We look after brick presses at refractory works, and customers keep asking us to handle the stacking too. I'd like us to have our own palletizing robot arm with a brick clamp, bolted down beside a press and fenced off. Bricks are 230 to 260 mm long and weigh up to 30 kg. They wait with their undersides free, 0.8 m up and 2.5 m from the robot's centre. It stacks them 2 m out, anywhere from 0.4 to 1.4 m off the floor. It should cover 300° round its base, swinging at 100° a second, set a brick at any heading and turn it over at 150° a second. The clamp has to stay level within 1° as the arm travels. Nothing may drop if power or air fails. We'll also hang other tools on it, up to 60 kg on the bare flange.

It has to fit what we already have. The floor pads take an 800 mm square, with eight M20 anchors at 320 by 200 and 200 by 320 mm from the centre. Our forklifts lift 1,200 kg. Tools bolt on with eight M8 on an 80 mm circle, round a 50 mm pilot. Our control cabinet supplies 10 kVA at 380 V, holds the tool's acceleration to 1.2 g, and has leads that end in two size 16B plugs and one 6B. Air is 0.6 MPa in 8 mm tube. The halls are full of abrasive dust, and our fitters must be able to change a main motor on site with the arm still standing.

We need 40 a year. A welding and machining shop will build them. It can't grind gear teeth, and nobody is going to make casting patterns for us.

**Design reasoning**

**What a moving brick asks of the arm**

At 1.2 g upward a 30 kg brick weighs 30 × 9.81 × 2.2 = 647 N. The 60 kg tool governs the arm, and the overhanging brick governs the wrist.

1. **Two links, 1,000 and 1,020 mm.** With the lower arm 70° forward and the forearm 13° down, the brick's middle is 75 + 940 + 994 + 338 + 553 = 2,900 mm out. Picking at 2.5 m takes about 45° of lean and 36° of droop. Stacking at 2 m takes leans of 1° to 39° and droops of 9° to 66°.

2. **Both arm drives sit at the shoulder.** A motor and reducer at the elbow would add 60 kg there, or 60 × 9.81 × 0.94 = 553 N m on the lower arm, as much as the whole 60 kg payload. So the second drive turns a 400 mm crank, and a rod moves the forearm's tail.

3. **Rods keep the wrist level.** A driven tilt axis would face 647 N × 0.891 m = 576 N m from the brick alone, more than either wrist drive is rated for. Two parallelograms, joined by a plate at the elbow, do it without a motor. The rear rod is cranked by 95 mm. With the arm 40° back its pins' line passes 102 mm from the elbow, so a straight 40 mm rod would hit the 92 mm radius elbow flange.

**Turning 28 N m into 2,900**

4. **One motor size for the three main axes.** Each has a spur stage and a cycloidal reducer, 124:1 in all. 28 × 124 = 3,470 N m, taken as 2,900 after losses; the reducers are rated at 3,000. A 41:1 reducer alone gives 1,150 N m at best, while the crank needs about 1,400 to hold a 60 kg tool and, by estimate, a 60 kg wrist and a 50 kg forearm.
   - Lower arm: an estimated 2,120 N m of gravity at 70°, before balancing.
   - Waist: an estimated 1,100 kg m² at full reach × 4.1 rad/s² = 4,500 N m, against a motor peak of 6,960. The supplier must confirm the reducer for that.

5. **Spur gears come before the reducer.** The shop can only hob them. Their 0.3 mm of play is divided by 51 at the waist, and is 0.13 mm at the brick.

6. **Springs carry half the lower arm's load.** Three nested springs total 10.6 N/mm. They pull 0.7 kN with the arm upright and, 282 mm later, 3.7 kN at 70°: 3.7 kN × 0.32 m = 1,184 N m. The motor keeps about 940. A counterweight on a 0.4 m tail would weigh 320 kg and break the forklift limit.

**Twist, pins and rods**

7. **Closed boxes in S355.** Each swing of the waist twists the arms. The lower arm has 10 mm sides and 8 mm webs. Its rear web starts 240 mm above the shoulder axis, to let the crank pass, and below that the sides take the twist in bending. Even the waist's full peak gives only 7,000 N m / (2 × 160 × 138 mm) / 8 mm = 20 MPa of shear at its narrow end. The open part is weaker, and neither its bending nor its welds' fatigue is worked out yet; both must be before release. The forearm is a 150 × 100 × 6 tube.

8. **Preloaded elbow and wrist pivots.** Each has two taper roller bearings on a through axle, so their thrust does not bend the fork. Rod eyes hold sealed double-row bearings. With the linkage stretched, the drive rod carries 1,400 × 2.2 / (0.4 × 0.446) = 17 kN.

**Heading, turning over and holding on**

9. **Two 1 kW wrist drives.** Yaw needs about 13 kg m² × 21 rad/s² = 273 N m and has 410. Roll needs 647 N × 0.068 m = 44 N m for the brick and has 320, which leaves room for tools that sit off its axis. A bearing behind the flange supports the overhang.

10. **A 63 mm air cylinder.** It pulls 1,750 N, or 1,570 after seal friction. Two pads at a friction of 0.4 hold 1,260 N, 1.9 times the need. A 50 mm bore would leave 1.2 times. The pads close to 216 mm and open to 294. At rest the valve shuts the clamp and a check valve traps the air.

**Dust, cables and overruns**

11. Gears run in sealed, greased cases, and skirts with a felt ring guard the waist. Cables rise through a 60 mm sleeve and twist over 488 mm between two clamps: 165° is 338° a metre, and they are rated for 360.

12. Polyurethane buffers catch the arms and a sleeved pin stops the waist. The pin is meant to bend in a full-speed overrun, and unbolts through the hatch.

**Making forty a year without castings**

- Pedestal, housings, arms: cut plate and tube, welded, then faced and bored, so seats carry machining stock.
- Rods: both eyes bored in one set-up, centres within 0.05 mm.
- Gears: 16MnCr5, turned, hobbed and case-hardened; thin webs cut the wheels' inertia.
- Shafts and elbow stubs: turned 42CrMo4; the elbow axle, wrist axle and wrist stub are C45.
- Motor adapters: turned and milled aluminium.
- Sheet covers and brackets: laser-cut and bent DC01.
- Springs: coiled, then sent out for grinding and peening.
- Bought: motors, reducers, bearings, seals, rail, pneumatics, connectors.

**Assembly, from the floor up**

1. Fit the waist reducer from above; wheel, gear case and motor from below.
2. Bolt on the turntable, stop pin and cable sleeve.
3. Set the near housing on its shim, fit its motor and hang the lower arm.
4. Lower in the forearm, push the elbow axle through and shim the bearings.
5. Hang the crank, slide in the far housing, clamp the crank and fit its motor.
6. Hang the balancer with the arm upright, where it pulls least.
7. Add wrist, levelling rods and clamp.
8. Draw in the harness, fill with grease and set the encoders at the zero marks.

For service, the waist motor, once its gear case is drained, lowers out of mesh and leaves through the 210 × 310 mm hatch opening. Shoulder motors come off outward, once their gear wheel is locked. Drain the housing and take out all the round cover's screws. Turn the cover until its three inner holes stand over the wheel's and its slots over their threads, and tighten it down. Then drive the three lock screws home without their sleeves. Only once the new motor is bolted on, with its brake shut, may the lock screws come out and their sleeves go back on. After either change, fill the gears' case with grease again before the motor runs, then set its encoder at the zero marks.

**Check against the brief**

- Payload, 30 kg in the clamp and 60 kg on the flange: holding torque met by calculation, about 1,400 N m at most of 2,900; full-speed cycles to be tested.
- Bricks of 230 to 260 mm: met, 216 to 294.
- Picking and stacking positions: met with the clamp pointing outward, angles above. A brick that lies crosswise at 2.5 m is out of reach: the yaw axis would have to be 2,560 mm out.
- 300° round the base: met, 330°.
- 100°/s: met, 2,064 rpm of 3,000. 150°/s: met, at most 3,825 rpm of 5,000.
- Any heading: met for bricks whose two ends are alike, since 106° of yaw either way is then enough. Missed for bricks whose ends differ: to point the clamp back at the robot at 2 m, the yaw axis would have to be 2,553 mm out, and it reaches 2,347. Do yours differ, or lie crosswise at the press? Then a turning rest there would have to hand them over endways, right end first.
- Turning over: met, ±180° of roll.
- Level within 1°: to be tested. I estimate 0.9° with 30 kg and the arm right back; the cranked rod is the softest link. Lifting at 1.2 g makes that 0.9 × 2.2 = 2.0°, but your bricks never need the arm to lean back. From 1° to 70° forward the rod's pins' line passes at least 223 mm from the elbow, not 102, which leaves about 2.0 × (102 / 223)² = 0.4°. With the arm leaning back, the controller accelerates a brick up, down or outward with 0.03 g at most. The outward part acts up to 324 mm below the wrist pivot, the weight 891 mm ahead of it: 0.9 × (1 + 0.03 + 0.03 × 324 / 891) = 0.94°, which leaves 0.06° for the centres of rods, arms and plates and for play in the bearings. These have to be added up before the first arm is built, and the cranked rod stiffened if the sum passes 1°.
- Nothing drops: the arm brakes hold 35 × 124 = 4,340 N m against 2,120 at most, and the roll brake 4 × 121 = 484 against 44. Missed at the clamp. How long the trapped air holds is to be tested. It will leak off in time, so before release the cylinder needs a spring-applied rod lock for at least its 1,750 N, which makes the clamp longer and heavier. Its place on the beam, the air that frees it and the grip that is left once it bites have to be worked out. The model doesn't yet have this lock.
- 800 mm pad and anchors: met, 720 mm across, with eight M20 holes at 320 by 200 and 200 by 320.
- 1,200 kg: about 950 estimated; to be weighed.
- Tool flange, plugs and air: met, with eight M8 on 80 mm round a 50 mm pilot, two 16B sockets and one 6B, and an 8 mm union.
- 10 kVA: to be tested. The motors add up to 15.2 kW, so the controller must not run them all flat out together.
- Dust: to be tested.
- Fence: not in the model yet. With its jaws open the clamp sweeps 2,347 + 756 = 3,103 mm out, so the fence's distance and its gate switch must be settled before the arm first runs.
- Motor change with the arm standing: met at the waist and at the shoulder. A shoulder motor takes its brake with it, so the round cover on the shoulder axis also locks the gear wheel to its housing, and its slots let it do so at whatever angle the arm stopped. Behind the 41:1 reducer it has to hold 2,120 / 41 = 52 N m at the lower arm and 1,400 / 41 = 34 at the crank. Three M8 screws reach into the wheel's hub, 29 mm from the axis. If one alone takes it all, it carries 52 / 0.029 = 1.8 kN across a 2 mm gap, which bends it with about 270 MPa. The cover's eight M5 screws, at 5 kN each and a friction of 0.1, hold 8 × 5,000 × 0.1 × 0.0715 = 286 N m.
- No casting patterns or ground teeth: met. Unground flanks will be noisier.
- Forty a year: to be tested against the shop's welding and boring capacity.

Buffers are renewed after a blow, and so are the drive rod's bearings if the linkage has hit its stretch stop.

design.py (build123d, millimetres) builds the pieces and their assembly, and ends with product, the parts list, where each made piece names the folder of its shop programs. Its other words: bodies: what moves as one, the first standing still; joins: how the copies of a body hold; joints: a tree, each at 0 in the pose drawn; loops: pins that close a linkage; couples: gears, screws, belts and cables; springs: their two ends; cables: drawn only; order: each copy with the way it comes from, and how far; show: about six seconds of the product at work; stands: false if it is held, hung or bolted down; mounted: what a wall, door or bench holds; yearly: how many are made in a year; spec: the ratings, loads, sizes and flows of such a product; drives: what moves each axis; tools: tool points with their payload; tolerances: datums, sizes and fits that matter, by piece. Part 1 of 7:

FILE: design.py
"""Parallelogram palletizing robot, five axes, with a pneumatic brick clamp."""

import math
from typing import NamedTuple

from build123d import *


# ---------------------------------------------------------------- pose and skeleton
WAIST_TURN, ARM_LEAN, FOREARM_DROOP, TOOL_ROLL = 6, 1.5, 13, 13
SHOULDER_AHEAD, SHOULDER_Z = 75, 880
ARM_L, FOREARM_L, CRANK_L = 1000, 1020, 400
CRANK_KINK = 6.5  # the tail and the crank lie this far under the forearm's line
FRONT_PIN, REAR_PIN = (-240, 190), (255, 145)  # short sides of the two levelling parallelograms
YAW_AHEAD, YAW_BELOW, ROLL_BELOW = 338, 156, 100

# ---------------------------------------------------------------- threads, fits
PITCH = {3: 0.5, 4: 0.7, 5: 0.8, 6: 1, 8: 1.25, 10: 1.5, 12: 1.75, 14: 2, 16: 2, 18: 1.5, 20: 2.5}  # coarse, but for the grease plugs' M18
CLEAR = {3: 3.4, 4: 4.5, 5: 5.5, 6: 6.6, 8: 9, 10: 11, 12: 13.5, 14: 15.5, 16: 17.5, 20: 22}
HEAD = {3: 5.5, 4: 7, 5: 8.5, 6: 10, 8: 13, 10: 16, 12: 18, 14: 21, 16: 24}
KEY_AF = {3: 2.5, 4: 3, 5: 4, 6: 5, 8: 6, 10: 8, 12: 10, 14: 12, 16: 14}
SINK = {4: 8, 5: 10, 6: 11, 8: 15, 10: 18, 12: 20, 14: 24, 16: 26}
FIT, SPIGOT_FIT, SEALED_FIT = 0.03, 0.07, 0.12  # off what slides into its bore: a pin or ground spigot, a turned spigot, one that carries an O-ring
REGISTER_PLAY = 0.12  # on the large milled bores that take a bought reducer; the two at the shoulder share one axis, and are plain H7
TIGHT, SEAT_TIGHT = 0.02, 0.03  # on a journal, and off a bore or keyseat, that take a ring, bush or key with a press
BEDDED, CRANK_BEDDED = 0.1, 0.3  # on the seats of the roll and the crank bearing, whose outer rings are bedded in retaining compound
LEAD = 0.8  # lead-in chamfer
WELD_GAP = 0.2
SHIM_T = 0.5  # nominal; shims of 0.1 to 1 are picked at assembly to take up what welding leaves
DOWEL_D, DOWEL_DEPTH = 8, 15
MARK_D, MARK_DEPTH = 3.5, 2  # a pair of dimples at each axis lines up at its zero, where its encoder is set
UP, DOWN = (0, 0, 1), (0, 0, -1)
PLUS_X, MINUS_X, PLUS_Y, MINUS_Y = (1, 0, 0), (-1, 0, 0), (0, 1, 0), (0, -1, 0)
STANDS, HANGS = (Align.CENTER, Align.CENTER, Align.MIN), (Align.CENTER, Align.CENTER, Align.MAX)


def polar(radius, angle, about=(0, 0)):
    return about[0] + radius * math.cos(math.radians(angle)), about[1] + radius * math.sin(math.radians(angle))


def ring(count, circle_d, first=0, about=(0, 0)):
    return [polar(circle_d / 2, first + 360 * k / count, about) for k in range(count)]


def corners(x, y):
    return [(x, y), (-x, y), (-x, -y), (x, -y)]


def octagon(half, flat):
    return [(half, -flat), (half, flat), (flat, half), (-flat, half), (-half, flat), (-half, -flat), (-flat, -half), (flat, -half)]


def at(z, points):
    return [(x, y, z) for x, y in points]


# ---------------------------------------------------------------- bought units
class Motor(NamedTuple):
    frame: float
    flange_t: float
    spigot_d: float
    screws: list
    screw: int
    shaft_d: float
    shaft_l: float
    key: tuple  # width, height over the shaft, length
    shield_l: float
    body_l: float
    cap_d: float
    cap_l: float
    rotor_d: float
    stator_d: float
    stack: tuple
    brake: tuple
    socket_z: float
    plug: tuple  # diameter and length of the power plug, then of the encoder plug


class Reducer(NamedTuple):
    """The output face lies on z = 0, the input at +z."""
    output_d: float
    pilot_d: float
    front_d: float
    flange_d: float
    flange: tuple
    rear_d: float
    length: float
    case_screws: list
    case_screw: int
    output_screws: list
    output_screw: int
    thread_l: float
    input_d: float
    input_end: float
    ratio: int


class Bearing(NamedTuple):
    bore: float
    outer: float
    width: float


class Clip(NamedTuple):
    bore: float
    wall: float
    width: float
    reach: float  # from the screw to the middle of the bore
    screw: int


class TaperBearing(NamedTuple):
    bore: float
    outer: float
    width: float
    cone: float
    cup: float
    corners: tuple
    roller_d: float
    rollers: int
    raceway_angle: float
    roller_angle: float
    apex: float
    roller_at: float


MAIN_MOTOR = Motor(180, 20, 114.3, ring(4, 200, 45), 12, 35, 79, (10, 3, 60), 32, 235, 100, 50, 100, 160, (42, 152), (172, 212), 120, (40, 115, 28, 85))
WRIST_MOTOR = Motor(80, 8, 70, ring(4, 90, 45), 6, 19, 35, (6, 2.5, 25), 42, 100, 70, 26, 42, 68, (18, 73), (78, 93), 72, (20, 24, 14, 22))
MOTOR_SEAM, MOTOR_TIE_R = 1, 80
WAIST_REDUCER = Reducer(280, 100, 320, 368, (50, 80), 320, 125, ring(12, 344, 15), 12, ring(12, 220, 15), 16, 27, 110, 137, 51)
SHOULDER_REDUCER = Reducer(200, 80, 244, 300, (31, 59), 248, 94, ring(12, 274, 15), 12, ring(12, 126, 15), 14, 26, 50, 125.5, 41)
YAW_REDUCER = Reducer(120, 50, 150, 186, (19, 49), 130, 68, [polar(84, a + b) for a in (45, 135, 225, 315) for b in (-13, 0, 13)], 8, ring(8, 90, 22.5), 10, 18, 32, 80, 153)
ROLL_REDUCER = Reducer(100, 30, 116, 148, (27, 49), 110, 54, ring(8, 132), 6, ring(6, 58), 8, 16, 32, 54, 121)
PILOT_H, CASE_SETBACK, WAIST_HOLLOW = 4, 4, 76
ELBOW_BEARING = TaperBearing(60, 110, 23.75, 22, 19, (2, 1.5), 11.8, 19, 14.931, 13.126, -170.172, 187.151)  # 30212
WRIST_BEARING = TaperBearing(40, 68, 19, 19, 14.5, (1, 1), 6.6, 22, 13.856, 12.358, -114.304, 126.157)  # 32008
PLATE_BEARING, CRANK_BEARING, ROLL_BEARING = Bearing(40, 68, 38), Bearing(160, 200, 20), Bearing(60, 95, 18)
SMALL_BEARING, LARGE_BEARING = Bearing(25, 52, 20.6), Bearing(25, 62, 25.4)
ELBOW_SEAL, WRIST_SEAL, SLEEVE_SEAL = (80, 110, 10), (50, 68, 8), (70, 90, 10)
BARREL_SEAL = 60, 100, 8  # its lip faces the barrel's hole, so that dust stays out and spare grease can leave
FORK_SHIM_D, PRELOAD_SHIM_BORE = 35, 48
YAW_CLIP, ROLL_CLIP, EARTH_CLIP, CLIP_TAB_T = Clip(18, 2.5, 15, 22, 6), Clip(14, 2, 12, 17, 5), Clip(4, 2, 12, 10, 5), 2  # DIN 3016
# A buffer of hard polyurethane gives 1 mm to 3.6 kN. It takes the worst overrun, 780 J of the loaded lower arm at full speed, in 21 mm and with 75 kN
BUFFER, BUFFER_H, BUFFER_GRIP, BUFFER_SCREWS, BUFFER_THREAD_L = (64, 40), 60, 14, [(-14, 0), (14, 0)], 15
PLUG_THREAD, PLUG_L, BREATHER_THREAD = 18, 10, 8  # DIN 906 plugs
CASE_RING_AT = 12  # the O-ring on a main reducer's spigot, from its flange

# ---------------------------------------------------------------- pedestal
BASE_HALF, BASE_FLAT, BASE_T, FOOT_T, FOOT_REACH, FOOT_BEVEL = 360, 220, 30, 15, 100, 9
BASE_OPENING = (262, 172)
ANCHORS = corners(320, 200) + corners(200, 320)  # M20 floor anchors
SHELL_HALF, SHELL_FLAT, SHELL_T, SHELL_BEND = 285, 185, 10, 12
SHELL_Z, PEDESTAL_Z, TOP_T = FOOT_T + BASE_T, 550, 25
SHELL_H = PEDESTAL_Z - TOP_T - SHELL_Z
REDUCER_LAND, TOP_TOOLING_HOLES = (372, 1), [(-200, 130), (-130, 200), (0, -235), (235, 0)]  # the land is milled flat after welding, as is the gear case's under it
SHELL_SEAM = (SHELL_HALF + SHELL_FLAT) / 2  # the two halves meet on a diagonal
SHELL_LINE = [(SHELL_SEAM, -SHELL_SEAM), *octagon(SHELL_HALF, SHELL_FLAT)[:4], (-SHELL_SEAM, SHELL_SEAM)]
ACCESS_D, ACCESS_X, ACCESS_Z = 50, 146, 468
PANEL_W, PANEL_H, PANEL_T, PANEL_Z = 270, 370, 4, 270
PANEL_OPENING, PANEL_SCREWS = (210, 310), corners(118, 172)
LARGE_SOCKET, SMALL_SOCKET, SOCKET_W = 103, 70, 32  # screw pitches of size 16B and 6B bulkhead housings
SOCKET_H, SOCKET_SEAL_H = 27, 3
POWER_SOCKET, ENCODER_SOCKET, SMALL_SOCKET_AT = (-60, -50), (66, -50), (10, 85)
AIR_INLET, SPARE_PORT, SPARE_PORT_D = (-48, 87), (76, 91), 34
EARTH_SCREWS, EARTH_LUG_T, EARTH_LUG_END = [(-250, 0), (-230, 0), (-210, 0)], 1.7, 18  # on a bare spot under the top plate
BOARD, BOARD_T, BOARD_CORNER_R, BOARD_PLUG_Y = (90, 60), 1.6, 3, 18
BOARD_SCREWS, BOARD_HOLE, STANDOFF_H = corners(40, 25), 3.2, 10
CELL_Y, HOLDER_PEG, HOLDER_PEG_D = -15, (23.25, 6), 2.65  # holder of an AA cell
REGULATOR_X, REGULATOR_Z, REGULATOR_OUT, REGULATOR_SCREW_X = -165, 300, 66, 10
REGULATOR_LINE, REGULATOR_T, REGULATOR_W, REGULATOR_SCREWS = [(0, 100), (0, 28), (90, 28)], 3, 44, (85, 55)

# ---------------------------------------------------------------- gears, module 3
# They dip in semi-fluid reducer grease, NLGI 00, which stands up to each case's level plug
MODULE, BACKLASH, PINION_TEETH, WAIST_TEETH, SHOULDER_TEETH = 3, 0.15, 35, 85, 106
WHEEL_T, WHEEL_BORE, WHEEL_KEY = 26, 35, (10, 3.3)
WAIST_CENTRES, SHOULDER_CENTRES = (MODULE * (PINION_TEETH + teeth) / 2 for teeth in (WAIST_TEETH, SHOULDER_TEETH))
# The wheels turn 41 and 51 times as fast as their axes, so each is a rim on a thin web: a shoulder wheel counts for 140 kg m2 at its joint
WHEEL_WEB_T, WHEEL_RIM, WAIST_WHEEL_SCREWS = 6, 15, ring(6, 93)  # the rim is measured from the tips of the teeth
WAIST_WEB, SHOULDER_WEB = (124, ring(6, 178), 44), (80, ring(8, 200), 50)  # hub, windows and their diameter
WHEEL_TOOLING_HOLES = ring(3, 58, 60)
PINION_SLEEVE_D, PINION_SEAT, PINION_RECESS_D = 60, (6, 81), 46  # from the motor's flange
PINION_FACE = (14, 43)  # from the adapter's seat on the gear case
SHOULDER_ADAPTER_L, WAIST_ADAPTER_L = 92, 40  # the waist motor can be lowered out of mesh and taken out through the hatch
ADAPTER_D, ADAPTER_FOOT_T, ADAPTER_NECK_D, ADAPTER_FLANGE_T, ADAPTER_CORNER_D, ADAPTER_SPIGOT = 194, 18, 156, 22, 236, (135, 9)
ADAPTER_SCREWS, ADAPTER_GRIP = ring(6, 174), 9
GEAR_WALL_T, ADAPTER_LAND, O_RING_CORD = 15, (ADAPTER_D + 2, 2), 2.5  # each adapter's land is milled flat after welding
FACE_RING_D, FACE_GROOVE = 122, (121.2, 128, 1.9)  # the O-ring under a motor's flange; its groove's inside, outside and depth

# ---------------------------------------------------------------- waist
WAIST_MOTOR_ANGLE, WAIST_MOTOR_TURN, GEAR_CASE_T = 45, 60, 59  # the motor is turned so that its plugs pass the harness
GEAR_CASE = [(0, 0, 190), (WAIST_CENTRES, 0, 97)]
GEAR_ROOM = [(0, 0, 162), (WAIST_CENTRES, 0, 70)]
GEAR_CASE_SCREWS, GEAR_CASE_DOWELS = ring(6, 352, 45)[:3] + ring(6, 352, -165)[:3], [polar(176, 75), polar(176, -135)]
GEAR_LAND, GEAR_LAND_DEPTH = [(x, y, radius + 2) for x, y, radius in GEAR_CASE], 1
GEAR_FLOOR_Z = PEDESTAL_Z - TOP_T + GEAR_LAND_DEPTH - GEAR_CASE_T - GEAR_WALL_T
GEAR_NIPPLE, GEAR_DRAIN, GEAR_LEVEL_ANGLE, GEAR_LEVEL_Z, WAIST_BREATHER = polar(115, -90), polar(125, -120), -60, 30, polar(43, 135)
FELT = (566, 530, 12)  # the skirt squeezes the felt by 3
UPPER_SKIRT, LOWER_SKIRT, SKIRT_SCREWS = (650, 580, 40), (640, 540, 30), ring(8, 612, 22.5)
TABLE_D, TABLE_T, WAIST_MARK_ANGLE = 660, 29.5, 135  # ground flat
TABLE_UNDER = PEDESTAL_Z - REDUCER_LAND[1] + WAIST_REDUCER.flange[1]
TABLE_Z, SKIRT_Z = TABLE_UNDER + TABLE_T, TABLE_UNDER - UPPER_SKIRT[2] - LOWER_SKIRT[2]
SLEEVE_D, SLEEVE_BORE, SLEEVE_L, SLEEVE_TRACK_L, SLEEVE_LEAD_L, SLEEVE_SEAT = 72, 60, 230, 45, 6, (-14, 2)
SLEEVE_FLANGE, SLEEVE_SCREWS = (130, 10), ring(4, 115)
HARNESS_T, HARNESS_W, HARNESS_DROP, HARNESS_SCREWS = 4, 84, 283, [(-86, -22), (-86, 22)]  # the bracket that grips the harness under the waist
HARNESS_LINE = [(-104, -HARNESS_T), (-66, -HARNESS_T), (-66, -HARNESS_DROP), (HARNESS_W / 2, -HARNESS_DROP)]
# An overrun at full speed (1200 J) bends the stop pin by some 30 degrees. Its carrier is then unscrewed through the hatch, and the bent pin drops out of its slot, sleeve and all
STOP_R, STOP_ANGLE, STOP_STEM, STOP_COLLAR_D, STOP_SHANK_D, STOP_PRESS = 232, -45, (35, 72), 55, 50, 0.07
STOP_SLOT, STOP_CARRIER, STOP_SCREWS = (126, 58), (70, 184, 60), corners(19, 78)
STOP_SLEEVE, STOP_DOG, DOG_R, DOG_SCREWS = (50, 66, 34), (60, 60, 45), 227, [(-15, 0), (15, 0)]  # the sleeve is stretched over the pin
CRANK_BUFFER_X = 155

# ---------------------------------------------------------------- shoulder housings, about the shoulder axis
# Each sole is faced after welding, from the reducer's bore; a shim under it then brings the two bores into line within 0.05
HOUSING_FOOT_T, FOOT_Z = 28, TABLE_Z + SHIM_T
HOUSING_LOW = FOOT_Z + HOUSING_FOOT_T - SHOULDER_Z
HOUSING = [(-130, HOUSING_LOW), (262, HOUSING_LOW), (307, -130), (307, 85), (-85, 217), (-210, 115), (-210, -65)]
HOUSING_IN, LID_T, RIM_T, RIM_WALL, RIM_BOSS_R = 94.5, 24.5, 98.5, 12, 14  # the rim is faced for its reducer plate after welding
RIM_AT = HOUSING_IN + LID_T
WALL_AT = RIM_AT + RIM_T
HOUSING_OUT = WALL_AT + GEAR_WALL_T
ADAPTER_AT = HOUSING_OUT - ADAPTER_LAND[1]
LID_SCREWS = [(-123, -176), (65, -176), (255, -176), (293, -125), (293, 75), (150, 123), (-83, 201), (-196, 108), (-196, -61)]
LID_DOWELS = [(-196, 25), (293, -20)]
RIM_TOOLING_HOLES = [(-192, 66), (-155, -119), (110, -175), (220, 95)]  # inside the line of the seal
MOTOR_ANGLE = -26
MOTOR_AT = polar(SHOULDER_CENTRES, MOTOR_ANGLE)
COVER_D, COVER_T, COVER_SPIGOT, COVER_SCREWS = 160, 8, (120, 9), ring(8, 143, 22.5)
# The round cover locks its wheel while a motor is changed: three screws, without their sleeves, reach through its boss into the wheel's tooling holes
# Eight places, three holes and slots of 8 degrees either way let it meet the wheel at any angle
COVER_SWING, LOCK_BOSS, LOCK_SCREW_L, LOCK_SLEEVE = 8, (46, 74, 15.5), 35, (14, 15)  # boss: inside, outside, depth; sleeve: outside, length
JACKING_HOLES = ring(2, 143)  # M6 screws push the cover out of its O-ring's seat
HOUSING_DRAIN, HOUSING_LEVEL_Y = (215, -171), 25
BREATHER_X, BREATHER_Z = -55, 22
FRONT_FOOT = [(-220, 70), (68, 70), (68, 262), (-198, 262), (-220, 240)]
REAR_FOOT = [(112, 70), (200, 70), (200, 262), (168, 262), (168, 218), (112, 218)]  # cut back under the motor's adapter; the gap between the feet is a cable way
FRONT_FOOT_SCREWS = [(-207, 82), (55, 82), (-185, 249), (-110, 249), (-35, 249), (40, 249)]
REAR_FOOT_SCREWS, FOOT_DOWELS, FOOT_DOWEL_L = [(150, 82), (186, 249)], [(-147, 249), (2, 249)], 40
REDUCER_AT, WHEEL_AT = 88, 189

# ---------------------------------------------------------------- lower arm and crank
WAIST_RANGE, ARM_RANGE, FOREARM_RANGE, WRIST_RANGE = (-165, 165), (-40, 70), (-15, 90), (-180, 180)  # from straight ahead, upright and level
FOLD_RANGE, OVERRUN = 57, 0.5  # the forearm keeps this close to square with the lower arm; a buffer is met this far past a range
ARM_STOP_ANGLE, ARM_BUFFER_ANGLE, ARM_BUFFER_R, ARM_STOP_FACE = -36, 30, 156, (118, 200)  # a wedge with a buffer on each flank, whose face points at the axis
ARM_STOP_END, ARM_STOP_T, ARM_STOP_SCREWS = 225, 50, [(146, 0), (208, -31), (208, 31)]
ARM_STOP_DOWEL, ARM_STOP_DOWEL_X, ARM_STOP_DOWEL_DEPTH = (20, 40), 180, 16  # where the two buffers' lines of force cross
EAR = [(100, 0), (188, 0), (186, 22), (85, 75)]  # of the drive cheek, as it lies on its buffer
CRANK_STOP, CRANK_STOP_AT, CRANK_STOP_ANGLE = (35, 65), 160, 54  # section, place along the crank's edge, and the crank's angle from square with the arm as they meet
TAIL_STOP, TAIL_BUFFER_AT = (65, 30), 665  # as the parallelogram stretches, a bar in the forearm's tail meets a buffer this far up the rear web
CHEEK_RELIEF = (SHOULDER_REDUCER.output_d + 6, 4)  # 3 clear of the crank's reducer; milled after welding, from the drive cheek's face
ARM_EARTH_AT, FOREARM_EARTH_Y = (56, 175), 49  # bare spots on the rear web and on the forearm's end plate
ARM_CLIP_AT, FOREARM_CLIP_AT = (ARM_EARTH_AT[0] + EARTH_CLIP.reach, 122), (16, EARTH_CLIP.reach)  # a clip keeps the flexing off each lug
LOW_CHEEK_R, LOW_CHEEK_T, LOW_CHEEK_IN = 120, 40, 49
TOOLING_HOLES = [(-92, 112), (92, 112), (0, -110)]
ARM_FOOT, ARM_HEAD = (109, 130), (76, 830)  # half depth and height at both ends of the box
ARM_IN, ARM_SIDE_T, WEB_T, WEB_INSET = 75, 10, 8, 3
ARM_TAPER = math.degrees(math.atan2(ARM_FOOT[0] - ARM_HEAD[0], ARM_HEAD[1] - ARM_FOOT[1]))
WEB_TONGUE, WEB_L, REAR_WEB_FROM = 73, 710, 110
DIAPHRAGM_AT, DIAPHRAGM_T, DIAPHRAGM_HOLE = 480, 6, 90
ROOF_LINE, ROOF_T, ROOF_BEND = [(71.7, 843.3), (0, 915), (-71.7, 843.3)], 6, 8  # its eaves are welded to the webs, and close the box
HARNESS_WINDOW, HARNESS, ROOF_WINDOW_AT, END_WINDOW_Y = (40, 46, 10), (19, 38, 4), 40, -20  # width, height, corner radius
TOP_CHEEK_R, TOP_CHEEK_T, STUB_SCREWS = 92, 24, ring(6, 150, 30)
# Two M16 screws of class 12.9, at 110 kN each, clamp the crank to its shaft for 8500 N m; the key only clocks it
CRANK_T, CRANK_HUB_R, CRANK_BORE, CRANK_KEY = 50, 100, 156, (14, 9, 5.5, 40)  # key: width, height, depth in the shaft, length
CRANK_END, CLAMP_LUG, CLAMP_SCREWS, CLAMP_SLIT = [(340, -44), (340, -20)], (100, 120), [(-103, -12.5), (-103, 12.5)], 6  # the end stays clear of the stretched drive rod
CRANK_BEARING_AT, LUG_T, LUG_R = 64, 15, 40

# ---------------------------------------------------------------- forearm, along its tube from the elbow
TUBE_TILT, TUBE, TUBE_WALL, TUBE_R, TUBE_Y, TUBE_X = 8.2, (150, 100), 6, 10, 156, (-860, -30)
TUBE_LOW, TUBE_HIGH = TUBE_Y - TUBE[0] / 2, TUBE_Y + TUBE[0] / 2
HAND_HOLE_X, HAND_HOLE_D = -805, 64
NOSE_APEX, NOSE_BLEND = (-905, TUBE_HIGH), 250
NOSE_RELIEF_W, NOSE_RELIEF_RUN = TUBE[1] - 2 * TUBE_WALL, 30  # the opening under the nose runs on past the side seams, and ends in a half round in the tube's floor
WRIST_PIVOT, TAIL_PIN = polar(FOREARM_L, 180 - TUBE_TILT), polar(CRANK_L, -TUBE_TILT - CRANK_KINK)
FOREARM_CHEEK = [(-430, TUBE_LOW), (-110, TUBE_LOW), (-80, 24), (60, 58), (-30, 130), (-30, 198), (-60, 198), (-96, 160), (-362, 160)]
FOREARM_CHEEK_T, FOREARM_CHEEK_R, END_PLATE_T = 15, 84, 8
BARREL_D, BARREL_HALF, BARREL_BORE, BARREL_HOLE, BARREL_HOLE_ANGLE = 140, 72, BARREL_SEAL[1], 50, 205
BOSS_D, BOSS_HALF, BOSS_BORE = 96, 68, 58
ELBOW_CONE_AT, WRIST_CONE_AT = 60, 58  # backs of the inner rings
STUB_FLANGE, HUB_AT, HUB_L, HUB_D, HUB_COLLAR_D = (184, 14), 116, 44, (96, 90), 48
STUB_AT = ARM_IN + TOP_CHEEK_T
ELBOW_AXLE_PRESS, ELBOW_AXLE_THREAD_L, SOCKET_RECESS = 0.05, 25, 1  # the recess in a stub's socket passes the grease on to the axle
GREASE_WAY_D, GREASE_WAY_R, GREASE_WAY_Z = 6.2, 20, STUB_AT + (SHIM_T + STUB_FLANGE[1]) / 2
GREASE_OUTLET_D, GREASE_OUTLET_Z = 3.5, 35

# ---------------------------------------------------------------- rods and pins
PIN_D, PIN_HEAD, WASHER, ELBOW_CAP = 25, (32, 5), (44, 8), (64, 9)
CAP_PIN, CAP_PIN_IN, EYE_CAP_PIN, ELBOW_CAP_PIN = (3, 10), 6, (0, 8.8), (0, 15)  # a pin keeps each overhung pivot's cap from turning its screw
EYE_T, EYE_NECK_W, SMALL_EYE, LARGE_EYE = 40, 44, (32, 46), (42, 54)  # radius, reach of the neck
CIRCLIP_T, CIRCLIP_GROOVE = 2, (3, 2.15)  # DIN 472
ROD_PLANE, PLATE_AT, PLATE_T, PLATE_TIP_R, PLATE_HUB_R = 115, 137, 20, 27, 54
UPPER_ROD, DRIVE_ROD, ROD_CONE = (40, 4), (50, 4), (36, 55, 20)
# The rods are butt-welded to their eyes: each bevel is filled and dressed flush, the upper rod's over a spigot that backs its root. The rear rod's seam bears 67 MPa at the worst
UPPER_ROD_BEVEL, REAR_ROD_BEVEL, ROD_CONE_BEVEL, EYE_SPIGOT = 3, 14, 8, (UPPER_ROD[0] - 2 * UPPER_ROD[1] - WELD_GAP, 15)
ROD_CENTRES_BAND = 0.05  # both eyes of a welded rod are bored in one set-up: their centres and their parallelism hold to this, which keeps the wrist level within 0.05 degrees
REAR_ROD_D, REAR_ROD_OFFSET, REAR_ROD_KINK, REAR_ROD_BEND = 40, 95, 40, 80
LEVEL_SPACER_L = PLATE_AT - ROD_PLANE - SMALL_BEARING.width / 2
FORK_SPACER_L = (CRANK_T - LARGE_BEARING.width) / 2 - SHIM_T

# ---------------------------------------------------------------- balancer, measured from the elbow axis
BALANCER_PLANE, BALANCER_PIN, LUG_STAY_AT, LUG_STAY_D = 190, (22, 320), (5, 240), 30
BALANCER_TUBE, BALANCER_SPAN = (140, 5), (78, 604)  # honed cylinder tube
BALANCER_END_T, BALANCER_SPIGOT_L, BALANCER_SCREW_AT, PISTON_AT, PISTON_T = 12, 20, 89, 108, 15  # the piston stays 8 off the head at dead centre
BALANCER_ROD_D, BUSH, WIPER, GUIDE_RING = 25, (32, 25), (35, 7), (124.8, 9.7, 2.5)  # the ring's groove, width and thickness
ROD_PLAY, ROD_CHROME, BUSH_SHOULDER = 0.06, 0.015, (27, 3)  # the bush is pressed home on a sizing mandrel, which leaves it 25 H7; the play is over the chrome
BALANCER_MOUTH, RAW_BORE_PLAY = (131, 22), 1.2  # the tube is bored for its head; the piston stays clear of its bore
BALANCER_NIPPLE, BALANCER_VENT = (0, 50), (0, 51)  # a long M6 screw in the nipple's place jacks the piston out for fitting
GUIDE_BOSS, GUIDE_FLANGE, GUIDE_MANDREL = (48, 12), (80, 6), (60, 72)  # a guide at each end holds the inner spring straight and centres the middle one
# Outside, wire, coils, free length, hand. Together 0.7 kN with the arm upright and 3.7 kN at 70 degrees; the stress swings by 490 MPa at most
SPRINGS = {"Outer spring": (126, 10, 12.5, 590, "right"), "Middle spring": (98, 8, 16.5, 490, "left"), "Inner spring": (75, 6, 21, 490, "right")}
# The springs go out to have their ends ground and to be shot-peened and set; they stay short of solid when the arm overruns into its buffer, and are drawn as plain tubes
SPRING_L = BALANCER_SPAN[1] - BALANCER_SPIGOT_L / 4 - PISTON_AT - PISTON_T
INNER_SPRING_L = SPRING_L - 2 * GUIDE_FLANGE[1]
ELBOW_AT = polar(ARM_L, 90 + ARM_LEAN)
BALANCER_L = math.dist(ELBOW_AT, BALANCER_PIN)

# ---------------------------------------------------------------- wrist, about its pivot
WRIST_IN, WRIST_PLATE_T, WRIST_CAP, WRIST_CAP_SCREWS = 70, 15, (88, 10), ring(4, 68)
WRIST_OUT = WRIST_IN + WRIST_PLATE_T
AXLE_SPIGOT_L, AXLE_GREASE_Z = 20, 37
FLOOR_HALF, FLOOR_LIP, FLOOR_T, FLOOR_UNDER = 80, 20, 43, -107
FLOOR_SCREWS, FLOOR_DOWELS, FLOOR_SCREW_Z = (-64, 0, 64), (-42, 42), 31
WRIST_PLATE = [(-YAW_AHEAD - FLOOR_HALF, FLOOR_UNDER + FLOOR_LIP, 0), (-YAW_AHEAD + FLOOR_HALF, FLOOR_UNDER + FLOOR_LIP, 0), (-250, -65, -8), (0, 0, 57), (-112, 127, -70), (*FRONT_PIN, 32), (-398, 50, 20)]
WRIST_WINDOW = [(-330, 30, 52), (-122, 2, 24), (-112, 127, -100), (-260, 140, 18)]
BRACE_AT, BRACE_ANGLE, BRACE_L, BRACE_T, BRACE_SCREWS = (-199, 109), 116, 76, 12, (-27, 0, 27)
CROSS_BAR_D, SPARE_PLUG = 42, (22, 60)
WRIST_SPACER_L = ROD_PLANE - WRIST_OUT - SMALL_BEARING.width / 2
ROLL_HALF, ROLL_TOP_T, ROLL_FRONT, ROLL_REAR = 88, 20, (-85, -60), (67, 87)
ROLL_PLATE = [(-56, -72), (56, -72), (ROLL_HALF, -40), (ROLL_HALF, ROLL_BELOW - ROLL_TOP_T), (-ROLL_HALF, ROLL_BELOW - ROLL_TOP_T), (-ROLL_HALF, -40)]
FLOOR_CLIP_Y, ROLL_CLIP_X = 33, 40  # screws of the clips at both ends of the yaw loop
FRONT_CLIP_Z, CLIP_SPACER, BEAM_CLIP_AT = -13, (12, 25), (-225, -70)  # and of the roll loop, on the far side of the roll front and of the clamp's beam
GRIP_AT, GRIP_T, GRIP_W, GRIP_SCREWS = (-130, -39), 4, 34, (-36, -18)  # the bracket that grips the harness between the wrist plates
GRIP_LINE, GRIP_WINDOW, FLAT_HARNESS = [(-46, -WRIST_IN), (0, -WRIST_IN), (0, 50)], (18, 84, 5), (8.4, 72, 4)
ROLL_SEAT_L = ROLL_BEARING.width + 2  # the bearing comes in on the tool flange, and finds its own centre before its compound sets
ROLL_OUTPUT_X, ROLL_MOTOR_X, ROLL_ADAPTER_END, ROLL_POCKET_D = 60, 124, 146, 112
ROLL_ADAPTER_X = ROLL_OUTPUT_X + ROLL_REDUCER.flange[1]
ROLL_SHAFT_D, ROLL_SHAFT_FLANGE, ROLL_KEY = 38, (76, 12), (10, 8, 5, 70)
FLANGE_X, FLANGE_D, FLANGE_T, FLANGE_HUB_X, FLANGE_PILOT = -98, 100, 12, -5, (50, 14)
FLANGE_SCREWS, FLANGE_DOWEL = ring(8, 80, 22.5), (0, 40)

# ---------------------------------------------------------------- clamp, about the roll axis
BRACKET = [(-47, -80), (47, -80), (55, -72), (55, 40), (40, 55), (-40, 55), (-55, 40), (-55, -72)]
BRACKET_T, GUSSET = 12, (55, 58, 8)
BEAM_BEVEL = 5.5  # the beam's top is butt-welded to the bracket and dressed flush, clear of the two lowest screws
BEAM, BEAM_WALL, BEAM_R, BEAM_TOP, BEAM_END = (90, 35), 6, 6, -45, -636
BEAM_ROOT, BEAM_OPEN_TO, HOSE_HOLE = FLANGE_X - BRACKET_T, -458, (-333, 30)
# Post and gusset pass through slots in both walls of the beam, and are welded all round to both with a leg of 5, so that neither bends a wall
# The lower welds lie within their slots. The gusset's tenon runs on past its toe, where the slot is filled and dressed flush
POST_TENON_W, GUSSET_TENON_L, TENON_DEPTH, SLOT_R = 50, 70, 30, 4
# At 0.6 MPa the rod side pulls with 1750 N, 1570 N after seal friction. With a friction of 0.4 the two pads hold 1260 N, about twice what 30 kg ask at 1.2 g
CYLINDER_BORE, CYLINDER_SIDE, CYLINDER_L, CYLINDER_Z, CYLINDER_SCREWS, CYLINDER_PLATE_T = 63, 75.5, 129, -87.5, corners(28.25, 28.25), 10  # ISO 21287
CYLINDER_WAY_IN, BEAM_RELIEF_WALL = 18, 4  # the cylinder is lifted in this far behind its place; over it the beam's top wall is milled to 4
BEAM_RELIEF_TO = BEAM_END + CYLINDER_L + CYLINDER_WAY_IN + 3
CYLINDER_PORTS, JAW_SWITCHES = [(-12, 2), (12, 2)], (24, 97)
JAW_SHUT, JAW_OPEN = 5, 73
CARRIER_T, CARRIER_W, CARRIER_LOW = 12, 66, -106
ROD_COLLAR, ROD_NECK_D, ROD_FLOAT = (24, 3), 16, (1, 0.6)  # the carrier floats on the rod's collar, across and along, and puts no side load on the rod
ROD_RECESS = (21, 13.5)  # in the outer jaw, for the washer and head of the rod's screw
CARRIER_X = BEAM_END - CYLINDER_PLATE_T - JAW_SHUT
CYLINDER_TIP = CARRIER_X + ROD_FLOAT[1] + ROD_COLLAR[1] - BEAM_END
RAIL_L, RAIL_SCREWS, CARRIAGES, CARRIAGE_H, CARRIAGE_SCREWS = 210, (15, 75, 135, 195), (-463, -525.5), 28, corners(13, 13)  # size 15
SLIDE_W, SLIDE_H, SLIDE_T, SLIDE_GROOVE, SLIDE_END = 60, 40, 15, 40, -440  # a channel over the carriages
SLIDE_TOP = BEAM_TOP + CARRIAGE_H + SLIDE_T
JAW_W, OUTER_JAW, OUTER_JAW_T, JAW_SCREWS = 60, (-112, 147), 20, [(y, z) for y in (-17, 17) for z in (-10, -48, -88)]
INNER_JAW, INNER_JAW_T, PAD_T = (4, 133), 25, 4
POST_X, POST_T, POST_TOP, MOUNT, MOUNT_Z, MOUNT_SINK = -384, 25, 130, (50, 25), 66, 15
GUIDE_PINS, GUIDE_PIN_L = [(y, MOUNT_Z + z) for y, z in corners(18, 50)], DOWEL_DEPTH + MOUNT[1] + POST_T
SHEET_T = 1.5
COVER_HALF = BEAM[0] / 2 + SHEET_T
SLIDE_COVER, CYLINDER_COVER, DUCT_COVER = (-648, -426, -60, 1.5), (-684, -424, -65, -128), (-421, -114, -65, -92)
SLIDE_COVER_SCREWS = [(x, -54) for x in (-627, -545, -457)]
CYLINDER_COVER_SCREWS = [(x, -71) for x in (-627, -534, -433)]
DUCT_COVER_SCREWS = [(x, -71) for x in (-411, -266, -123)]
VALVE_BRACKET_T, VALVE_BRACKET_W, VALVE_H = 4, 56, 41
VALVE_LINE = [(-280, BEAM_TOP + VALVE_BRACKET_T), (-310, BEAM_TOP + VALVE_BRACKET_T), (-310, 15), (-349, 15)]
VALVE_X, VALVE_FOOT_X, VALVE_SCREW_Y = -332, -291, (-12, 12)
JUNCTION, JUNCTION_AT, JUNCTION_SCREWS, JUNCTION_GRIP = (60, 24, 22), (-370, -52), [(-12, -4), (20, -4)], 4  # on the beam's far side
TOOL_PLUG, JUNCTION_SOCKET, PRESSURE_SWITCH = (17, 42), (-JUNCTION[0] / 2, 0, 12), (13, 10, 30)  # an M12 plug


# ================================================================ sketches and features
def outline(points):
    """A polygon; a third number rounds that corner."""
    with BuildSketch(mode=Mode.PRIVATE) as sketch:
        Polygon(*[p[:2] for p in points], align=None)
        for p in points:
            if len(p) > 2 and p[2]:
                fillet(sketch.vertices().sort_by_distance((*p[:2], 0))[0], p[2])
    face = sketch.face()
    return face if face.normal_at().Z > 0 else -face


def belt(wheels):
    """The outline that a belt makes, anticlockwise round circles (x, y, radius): 0 is a corner, a negative radius a hollow."""
    runs = []
    for (x0, y0, r0), (x1, y1, r1) in zip(wheels, wheels[1:] + wheels[:1]):
        side = math.degrees(math.atan2(y1 - y0, x1 - x0) - math.acos((r0 - r1) / math.hypot(x1 - x0, y1 - y0)))
        runs.append((polar(r0, side, (x0, y0)), polar(r1, side, (x1, y1))))
    with BuildSketch(mode=Mode.PRIVATE) as sketch:
        with BuildLine():
            for (start, end), (following, _) in zip(runs, runs[1:] + runs[:1]):
                line = Line(start, end)
                if math.dist(end, following) > 1e-6:
                    TangentArc(end, following, tangent=line % 1)
        make_face()
    face = sketch.face()
    return face if face.normal_at().Z > 0 else -face


def arc_slot(radius, first, last, width):
    """A slot that runs round the origin from one angle to another."""
    middle, outer, inner = (first + last) / 2, radius + width / 2, radius - width / 2
    with BuildSketch(mode=Mode.PRIVATE) as sketch:
        with BuildLine():
            ThreePointArc(polar(outer, first), polar(outer, middle), polar(outer, last))
            ThreePointArc(polar(outer, last), polar(width / 2, last + 90, polar(radius, last)), polar(inner, last))
            ThreePointArc(polar(inner, last), polar(inner, middle), polar(inner, first))
            ThreePointArc(polar(inner, first), polar(width / 2, first - 90, polar(radius, first)), polar(outer, first))
        make_face()
    face = sketch.face()
    return face if face.normal_at().Z > 0 else -face


def folded(line, thickness, radius):
    """The section of a bent sheet that lies to the left of a line."""
    ways = [(Vector(b) - Vector(a)).normalized() for a, b in zip(line, line[1:])]
    under, over = [], []
    for point, before, after in zip(line, ways[:1] + ways, ways + ways[-1:]):
        turn = before.cross(after).Z
        mitre = Vector(0, 0, 1).cross(before + after) * (thickness / (1 + before.dot(after)))
        radii = (0, 0) if abs(turn) < 1e-6 else (radius + thickness, radius) if turn > 0 else (radius, radius + thickness)
        under.append((*point, radii[0]))
        over.append((point[0] + mitre.X, point[1] + mitre.Y, radii[1]))
    return outline(under + over[::-1])


def teeth(count):
    """An involute spur gear of 20 degrees, a tooth on +x."""
    pitch_r, pressure = MODULE * count / 2, math.radians(20)
    base_r, root_r, tip_r = pitch_r * math.cos(pressure), pitch_r - 1.25 * MODULE, pitch_r + MODULE
    involute = lambda angle: math.tan(angle) - angle
    half = lambda r: math.degrees((math.pi * MODULE / 2 - BACKLASH) / (2 * pitch_r) + involute(pressure) - involute(math.acos(min(1, base_r / r))))
    flank, edges = (root_r, pitch_r, tip_r), []
    for k in range(count):
        rising = [polar(r, 360 * k / count - half(r)) for r in flank]
        falling = [polar(r, 360 * k / count + half(r)) for r in flank[::-1]]
        edges += [Edge.make_three_point_arc(*rising), Edge.make_line(rising[2], falling[0]), Edge.make_three_point_arc(*falling),
                  Edge.make_line(falling[2], polar(root_r, 360 * (k + 1) / count - half(root_r)))]
    return Face(Wire(edges))


def gear_blank_d(count):
    return MODULE * (count + 2)


def turned(profile):
    """Revolves (diameter, z) points about z; a third number chamfers that corner."""
    with BuildSketch(mode=Mode.PRIVATE) as section:
        Polygon(*[(p[0] / 2, p[1]) for p in profile], align=None)
        for p in profile:
            if len(p) > 2:
                chamfer(section.vertices().sort_by_distance((p[0] / 2, p[1], 0))[0], p[2])
    revolve(Plane.XZ * section.face(), Axis.Z)


def plate(sketch, thickness, z=0, mode=Mode.ADD):
    extrude(Pos(0, 0, z) * sketch, thickness, dir=UP, mode=mode)


def disc(d, z0, z1, mode=Mode.ADD):
    with Locations((0, 0, z0)):
        Cylinder(d / 2, z1 - z0, align=STANDS, mode=mode)


def block(x, y, z, mode=Mode.ADD):
    with Locations((sum(x) / 2, sum(y) / 2, sum(z) / 2)):
        Box(abs(x[1] - x[0]), abs(y[1] - y[0]), abs(z[1] - z[0]), mode=mode)


def mouths(spots, way):
    return [Location(Plane(origin=spot, z_dir=-Vector(way))) for spot in spots]


def drilled(spots, d, depth, way=DOWN):
    with Locations(*mouths(spots, way)):
        Cylinder(d / 2, depth, align=HANGS, mode=Mode.SUBTRACT)


def seat(spots, d, depth, way=DOWN):
    """A bore with a lead-in."""
    drilled(spots, d, depth, way)
    with Locations(*mouths(spots, way)):
        Cone(d / 2, d / 2 + LEAD, LEAD, align=HANGS, mode=Mode.SUBTRACT)


def tapped(spots, size, depth, way=DOWN):
    """A blind thread; the tap drill goes two pitches deeper."""
    drilled(spots, size, depth, way)
    drilled(spots, tap_drill(size), depth + 2 * PITCH[size], way)


def tap_drill(size):
    return round(size - PITCH[size] + 0.01, 1)


def counterbored(spots, size, depth, sink, way=DOWN):
    drilled(spots, CLEAR[size], depth, way)
    drilled(spots, SINK[size], sink, way)


def countersunk(spots, size, depth, way=DOWN, sunk=0):
    drilled(spots, CLEAR[size], depth, way)
    with Locations(*mouths(spots, way)):
        Cone(CLEAR[size] / 2, 1.12 * size + sunk, 1.12 * size + sunk - CLEAR[size] / 2, align=HANGS, mode=Mode.SUBTRACT)


def keyway(width, reach, z0, z1):
    block((0, reach), (-width / 2, width / 2), (z0, z1), Mode.SUBTRACT)


def keyseat(shaft_d, key, z0, z1):
    """A round-ended seat on the +x side, between two centres."""
    with BuildSketch(Plane.YZ.offset(shaft_d / 2 - key[2]), mode=Mode.PRIVATE) as slot:
        SlotCenterPoint((0, (z0 + z1) / 2), (0, z1), key[0] - SEAT_TIGHT)
    extrude(slot.sketch, key[2], mode=Mode.SUBTRACT)


def zero_mark(spot, way):
    drilled([spot], MARK_D, MARK_DEPTH, way)


def mirrored(piece, about=Plane.XY):
    with BuildPart() as other_hand:
        add(piece)
        mirror(about=about, mode=Mode.REPLACE)
    return other_hand.part


def turned_piece(profile):
    with BuildPart() as piece:
        turned(profile)
    return piece.part


def tube_piece(d, wall, length):
    with BuildPart() as tube:
        with BuildSketch():
            Circle(d / 2)
            Circle(d / 2 - wall, mode=Mode.SUBTRACT)
        extrude(amount=length)
    return tube.part


def housing_top(x):
    (x1, y1), (x0, y0) = HOUSING[3:5]
    return y0 + (x - x0) * (y1 - y0) / (x1 - x0)


def arm_half_depth(height):
    return ARM_FOOT[0] - (height - ARM_FOOT[1]) * math.tan(math.radians(ARM_TAPER))


# ================================================================ pedestal
# The pedestal, the housings and both arms are machined whole on a boring mill; the programs treat each of their plates from its own zero
def make_base_plate():
    with BuildPart() as base:
        plate(outline(octagon(BASE_HALF, BASE_FLAT)), BASE_T)
        plate(outline([(*p, 20) for p in octagon(*BASE_OPENING)]), BASE_T, mode=Mode.SUBTRACT)
        drilled(at(BASE_T, ANCHORS), CLEAR[20], BASE_T)
    return base.part


def make_base_foot():
    with BuildPart() as foot:
        plate(outline([(BASE_HALF, FOOT_REACH), (BASE_HALF, BASE_FLAT), (BASE_FLAT, BASE_HALF), (FOOT_REACH, BASE_HALF)]), FOOT_T)
        chamfer(foot.edges().group_by(Axis.Z)[0].sort_by(SortBy.LENGTH)[-1], FOOT_BEVEL)
        drilled(at(FOOT_T, [p for p in ANCHORS if min(p) > 0]), CLEAR[20], FOOT_T)
    return foot.part


def make_near_shell():
    middle = PANEL_Z - SHELL_Z
    with BuildPart() as shell:
        plate(folded(SHELL_LINE, SHELL_T, SHELL_BEND), SHELL_H)
        with BuildSketch(Plane.YZ.offset(SHELL_HALF)):
            with Locations((0, middle)):
                RectangleRounded(*PANEL_OPENING, 15)
        extrude(amount=-SHELL_T, mode=Mode.SUBTRACT)
        drilled([(x, SHELL_HALF, ACCESS_Z - SHELL_Z) for x in (-ACCESS_X, ACCESS_X)], ACCESS_D, SHELL_T, MINUS_Y)
        drilled([(SHELL_HALF, y, middle + z) for y, z in PANEL_SCREWS], 5, SHELL_T, MINUS_X)
    return shell.part


def make_far_shell():
    with BuildPart() as shell:
        add(make_near_shell())
        drilled([(REGULATOR_X + REGULATOR_SCREW_X, SHELL_HALF, REGULATOR_Z - SHELL_Z + z) for z in REGULATOR_SCREWS], 5, SHELL_T, MINUS_Y)
    return shell.part


def turned_to_motor(points):
    return [tuple(Vector(p).rotate(Axis.Z, WAIST_MOTOR_ANGLE))[:2] for p in points]


STOP_PLACE = Rot(0, 0, STOP_ANGLE) * Pos(STOP_R, 0)
TOP_STOP_SCREWS = [tuple((STOP_PLACE * Pos(*spot)).position)[:2] for spot in STOP_SCREWS]


def make_top_plate():
    land = TOP_T - REDUCER_LAND[1]
    with BuildPart() as top:
        plate(outline([(*p, SHELL_BEND + SHELL_T) for p in octagon(SHELL_HALF, SHELL_FLAT)]), TOP_T)
        drilled([(0, 0, TOP_T)], *REDUCER_LAND)
        seat([(0, 0, land)], WAIST_REDUCER.rear_d + REGISTER_PLAY, land)
        drilled(at(land, WAIST_REDUCER.case_screws), WAIST_REDUCER.case_screw, land)
        drilled(at(land, turned_to_motor(GEAR_CASE_SCREWS)), 8, land)
        plate(Rot(0, 0, WAIST_MOTOR_ANGLE) * belt(GEAR_LAND), GEAR_LAND_DEPTH, mode=Mode.SUBTRACT)
        drilled(at(GEAR_LAND_DEPTH, turned_to_motor(GEAR_CASE_DOWELS)), DOWEL_D, DOWEL_DEPTH, UP)
        with BuildSketch(STOP_PLACE):
            SlotOverall(*STOP_SLOT, rotation=90)
        extrude(amount=TOP_T, mode=Mode.SUBTRACT)
        drilled(at(TOP_T, TOP_STOP_SCREWS), 16, TOP_T)
        drilled(at(TOP_T, TOP_TOOLING_HOLES), 10, TOP_T)
        tapped(at(0, EARTH_SCREWS), 6, 12, UP)
        zero_mark((*polar(LOWER_SKIRT[0] / 2 + 6, WAIST_MARK_ANGLE), TOP_T), DOWN)
    return top.part


STOP_PIN_PROFILE = [(0, 1 - STOP_CARRIER[2]), (STOP_SHANK_D + STOP_PRESS, 1 - STOP_CARRIER[2], 1), (STOP_SHANK_D + STOP_PRESS, 0), (STOP_COLLAR_D, 0), (STOP_COLLAR_D, TOP_T), (STOP_STEM[0], TOP_T + 4),
                    (STOP_STEM[0], TOP_T + STOP_STEM[1], 1.5), (0, TOP_T + STOP_STEM[1])]


def make_stop_pin():
    return turned_piece(STOP_PIN_PROFILE)


def make_stop_carrier():
    with BuildPart() as carrier:
        Box(*STOP_CARRIER, align=HANGS)
        seat([(0, 0, 0)], STOP_SHANK_D, STOP_CARRIER[2])
        drilled(at(0, STOP_SCREWS), CLEAR[16], STOP_CARRIER[2])
    return carrier.part


def make_stop_dog():
    with BuildPart() as dog:
        Box(*STOP_DOG, align=HANGS)
        drilled(at(0, DOG_SCREWS), CLEAR[16], STOP_DOG[2])
    return dog.part


def make_felt_ring():
    return tube_piece(FELT[0], (FELT[0] - FELT[1]) / 2, FELT[2])

def socket_screws(pitch, centre):
    return [(centre[0] + x, centre[1] + y) for x, y in corners(SOCKET_W / 2, pitch / 2)]


SOCKETS = [(LARGE_SOCKET, POWER_SOCKET), (LARGE_SOCKET, ENCODER_SOCKET), (SMALL_SOCKET, SMALL_SOCKET_AT)]
SOCKET_SCREWS = [spot for socket in SOCKETS for spot in socket_screws(*socket)]


def make_connector_panel():
    with BuildPart() as panel:
        with BuildSketch():
            RectangleRounded(PANEL_W, PANEL_H, 3)
            for pitch, centre in SOCKETS:
                with Locations(centre):
                    RectangleRounded(SOCKET_W + 3, pitch - 17, 3, mode=Mode.SUBTRACT)
        extrude(amount=PANEL_T)
        drilled(at(PANEL_T, PANEL_SCREWS), CLEAR[5], PANEL_T)
        drilled(at(PANEL_T, SOCKET_SCREWS), 4, PANEL_T)
        drilled(at(PANEL_T, [SPARE_PORT]), SPARE_PORT_D, PANEL_T)
        drilled(at(PANEL_T, [AIR_INLET]), 14.5, PANEL_T)
    return panel.part


def make_hatch():
    with BuildPart() as hatch:
        with BuildSketch():
            RectangleRounded(PANEL_W, PANEL_H, 3)
        extrude(amount=PANEL_T)
        drilled(at(PANEL_T, PANEL_SCREWS), CLEAR[5], PANEL_T)
        drilled(at(PANEL_T, BOARD_SCREWS), 3, PANEL_T)
    return hatch.part


def make_battery_board():
    with BuildPart() as board:
        with BuildSketch():
            RectangleRounded(*BOARD, BOARD_CORNER_R)
        extrude(amount=BOARD_T)
        drilled(at(BOARD_T, BOARD_SCREWS), BOARD_HOLE, BOARD_T)
        drilled([(side * HOLDER_PEG[0], CELL_Y - side * HOLDER_PEG[1], BOARD_T) for side in (-1, 1)], HOLDER_PEG_D, BOARD_T)
    return board.part


def make_regulator_bracket():
    with BuildPart() as bracket:
        plate(folded(REGULATOR_LINE, REGULATOR_T, REGULATOR_T), REGULATOR_W, -REGULATOR_W / 2)
        drilled([(0, y, REGULATOR_SCREW_X) for y in REGULATOR_SCREWS], CLEAR[5], REGULATOR_T, PLUS_X)
        drilled([(REGULATOR_OUT, REGULATOR_LINE[1][1], 0)], 30.5, REGULATOR_T, PLUS_Y)
    return bracket.part


# ================================================================ waist drive
GEAR_LEVEL = (*polar(GEAR_CASE[0][2], GEAR_LEVEL_ANGLE), GEAR_LEVEL_Z), polar(-1, GEAR_LEVEL_ANGLE)


def make_gear_case_rim():  # sealed to the top plate with liquid gasket
    with BuildPart() as rim:
        plate(belt(GEAR_CASE), GEAR_CASE_T)
        plate(belt(GEAR_ROOM), GEAR_CASE_T, mode=Mode.SUBTRACT)
        drilled(at(GEAR_CASE_T, GEAR_CASE_SCREWS), CLEAR[8], GEAR_CASE_T)
        drilled(at(GEAR_CASE_T, GEAR_CASE_DOWELS), DOWEL_D, DOWEL_DEPTH)
        drilled([GEAR_LEVEL[0]], PLUG_THREAD, GEAR_CASE[0][2] - GEAR_ROOM[0][2] + 1, GEAR_LEVEL[1])
    return rim.part


def make_gear_case_floor():
    with BuildPart() as floor:
        plate(belt(GEAR_CASE), GEAR_WALL_T)
        seat([(0, 0, 0)], *SLEEVE_SEAL[1:], UP)
        drilled([(0, 0, 0)], SLEEVE_SEAL[1] - 6, GEAR_WALL_T, UP)
        drilled([(WAIST_CENTRES, 0, 0)], *ADAPTER_LAND, UP)
        seat([(WAIST_CENTRES, 0, ADAPTER_LAND[1])], ADAPTER_SPIGOT[0], GEAR_WALL_T, UP)
        drilled([(WAIST_CENTRES + x, y, GEAR_WALL_T) for x, y in ADAPTER_SCREWS], 8, GEAR_WALL_T)
        drilled(at(GEAR_WALL_T, GEAR_CASE_SCREWS), CLEAR[8], GEAR_WALL_T)
        drilled(at(GEAR_WALL_T, [GEAR_NIPPLE, *HARNESS_SCREWS]), 6, GEAR_WALL_T)
        drilled(at(GEAR_WALL_T, [GEAR_DRAIN]), PLUG_THREAD, GEAR_WALL_T)
    return floor.part


def o_ring_spigot(d, length):
    """A spigot that hangs from z = 0, with a groove for a 2.5 cord."""
    return [(d - SEALED_FIT, -length, LEAD), (d - SEALED_FIT, -6.5), (d - 4, -6.5), (d - 4, -3.1), (d - SEALED_FIT, -3.1), (d - SEALED_FIT, 0)]


def adapter_profile(length):
    flange = length - ADAPTER_FLANGE_T
    neck = [(ADAPTER_NECK_D, ADAPTER_FOOT_T), (ADAPTER_NECK_D, flange)] if flange > ADAPTER_FOOT_T else []
    return [(MAIN_MOTOR.spigot_d, -ADAPTER_SPIGOT[1]), *o_ring_spigot(*ADAPTER_SPIGOT), (ADAPTER_D, 0, 1), (ADAPTER_D, ADAPTER_FOOT_T), *neck,
            (ADAPTER_CORNER_D, flange), (ADAPTER_CORNER_D, length), (MAIN_MOTOR.spigot_d, length, LEAD)]


def motor_adapter(length):
    with BuildPart() as adapter:
        turned(adapter_profile(length))
        with BuildSketch(Plane.XY.offset(length)):
            Circle(ADAPTER_CORNER_D)
            Rectangle(MAIN_MOTOR.frame, MAIN_MOTOR.frame, mode=Mode.SUBTRACT)
        extrude(amount=-ADAPTER_FLANGE_T - 1, mode=Mode.SUBTRACT)
        with BuildSketch(Plane.XY.offset(length)):
            Circle(FACE_GROOVE[1] / 2)
            Circle(FACE_GROOVE[0] / 2, mode=Mode.SUBTRACT)
        extrude(amount=-FACE_GROOVE[2], mode=Mode.SUBTRACT)
        counterbored(at(length, ADAPTER_SCREWS), 8, length, length - ADAPTER_GRIP)
        tapped(at(length, MAIN_MOTOR.screws), MAIN_MOTOR.screw, 19)
    return adapter.part


def make_waist_adapter():
    return motor_adapter(WAIST_ADAPTER_L)


def make_shoulder_adapter():
    return motor_adapter(SHOULDER_ADAPTER_L)


def pinion_face(adapter_l):
    return [adapter_l + z for z in PINION_FACE]
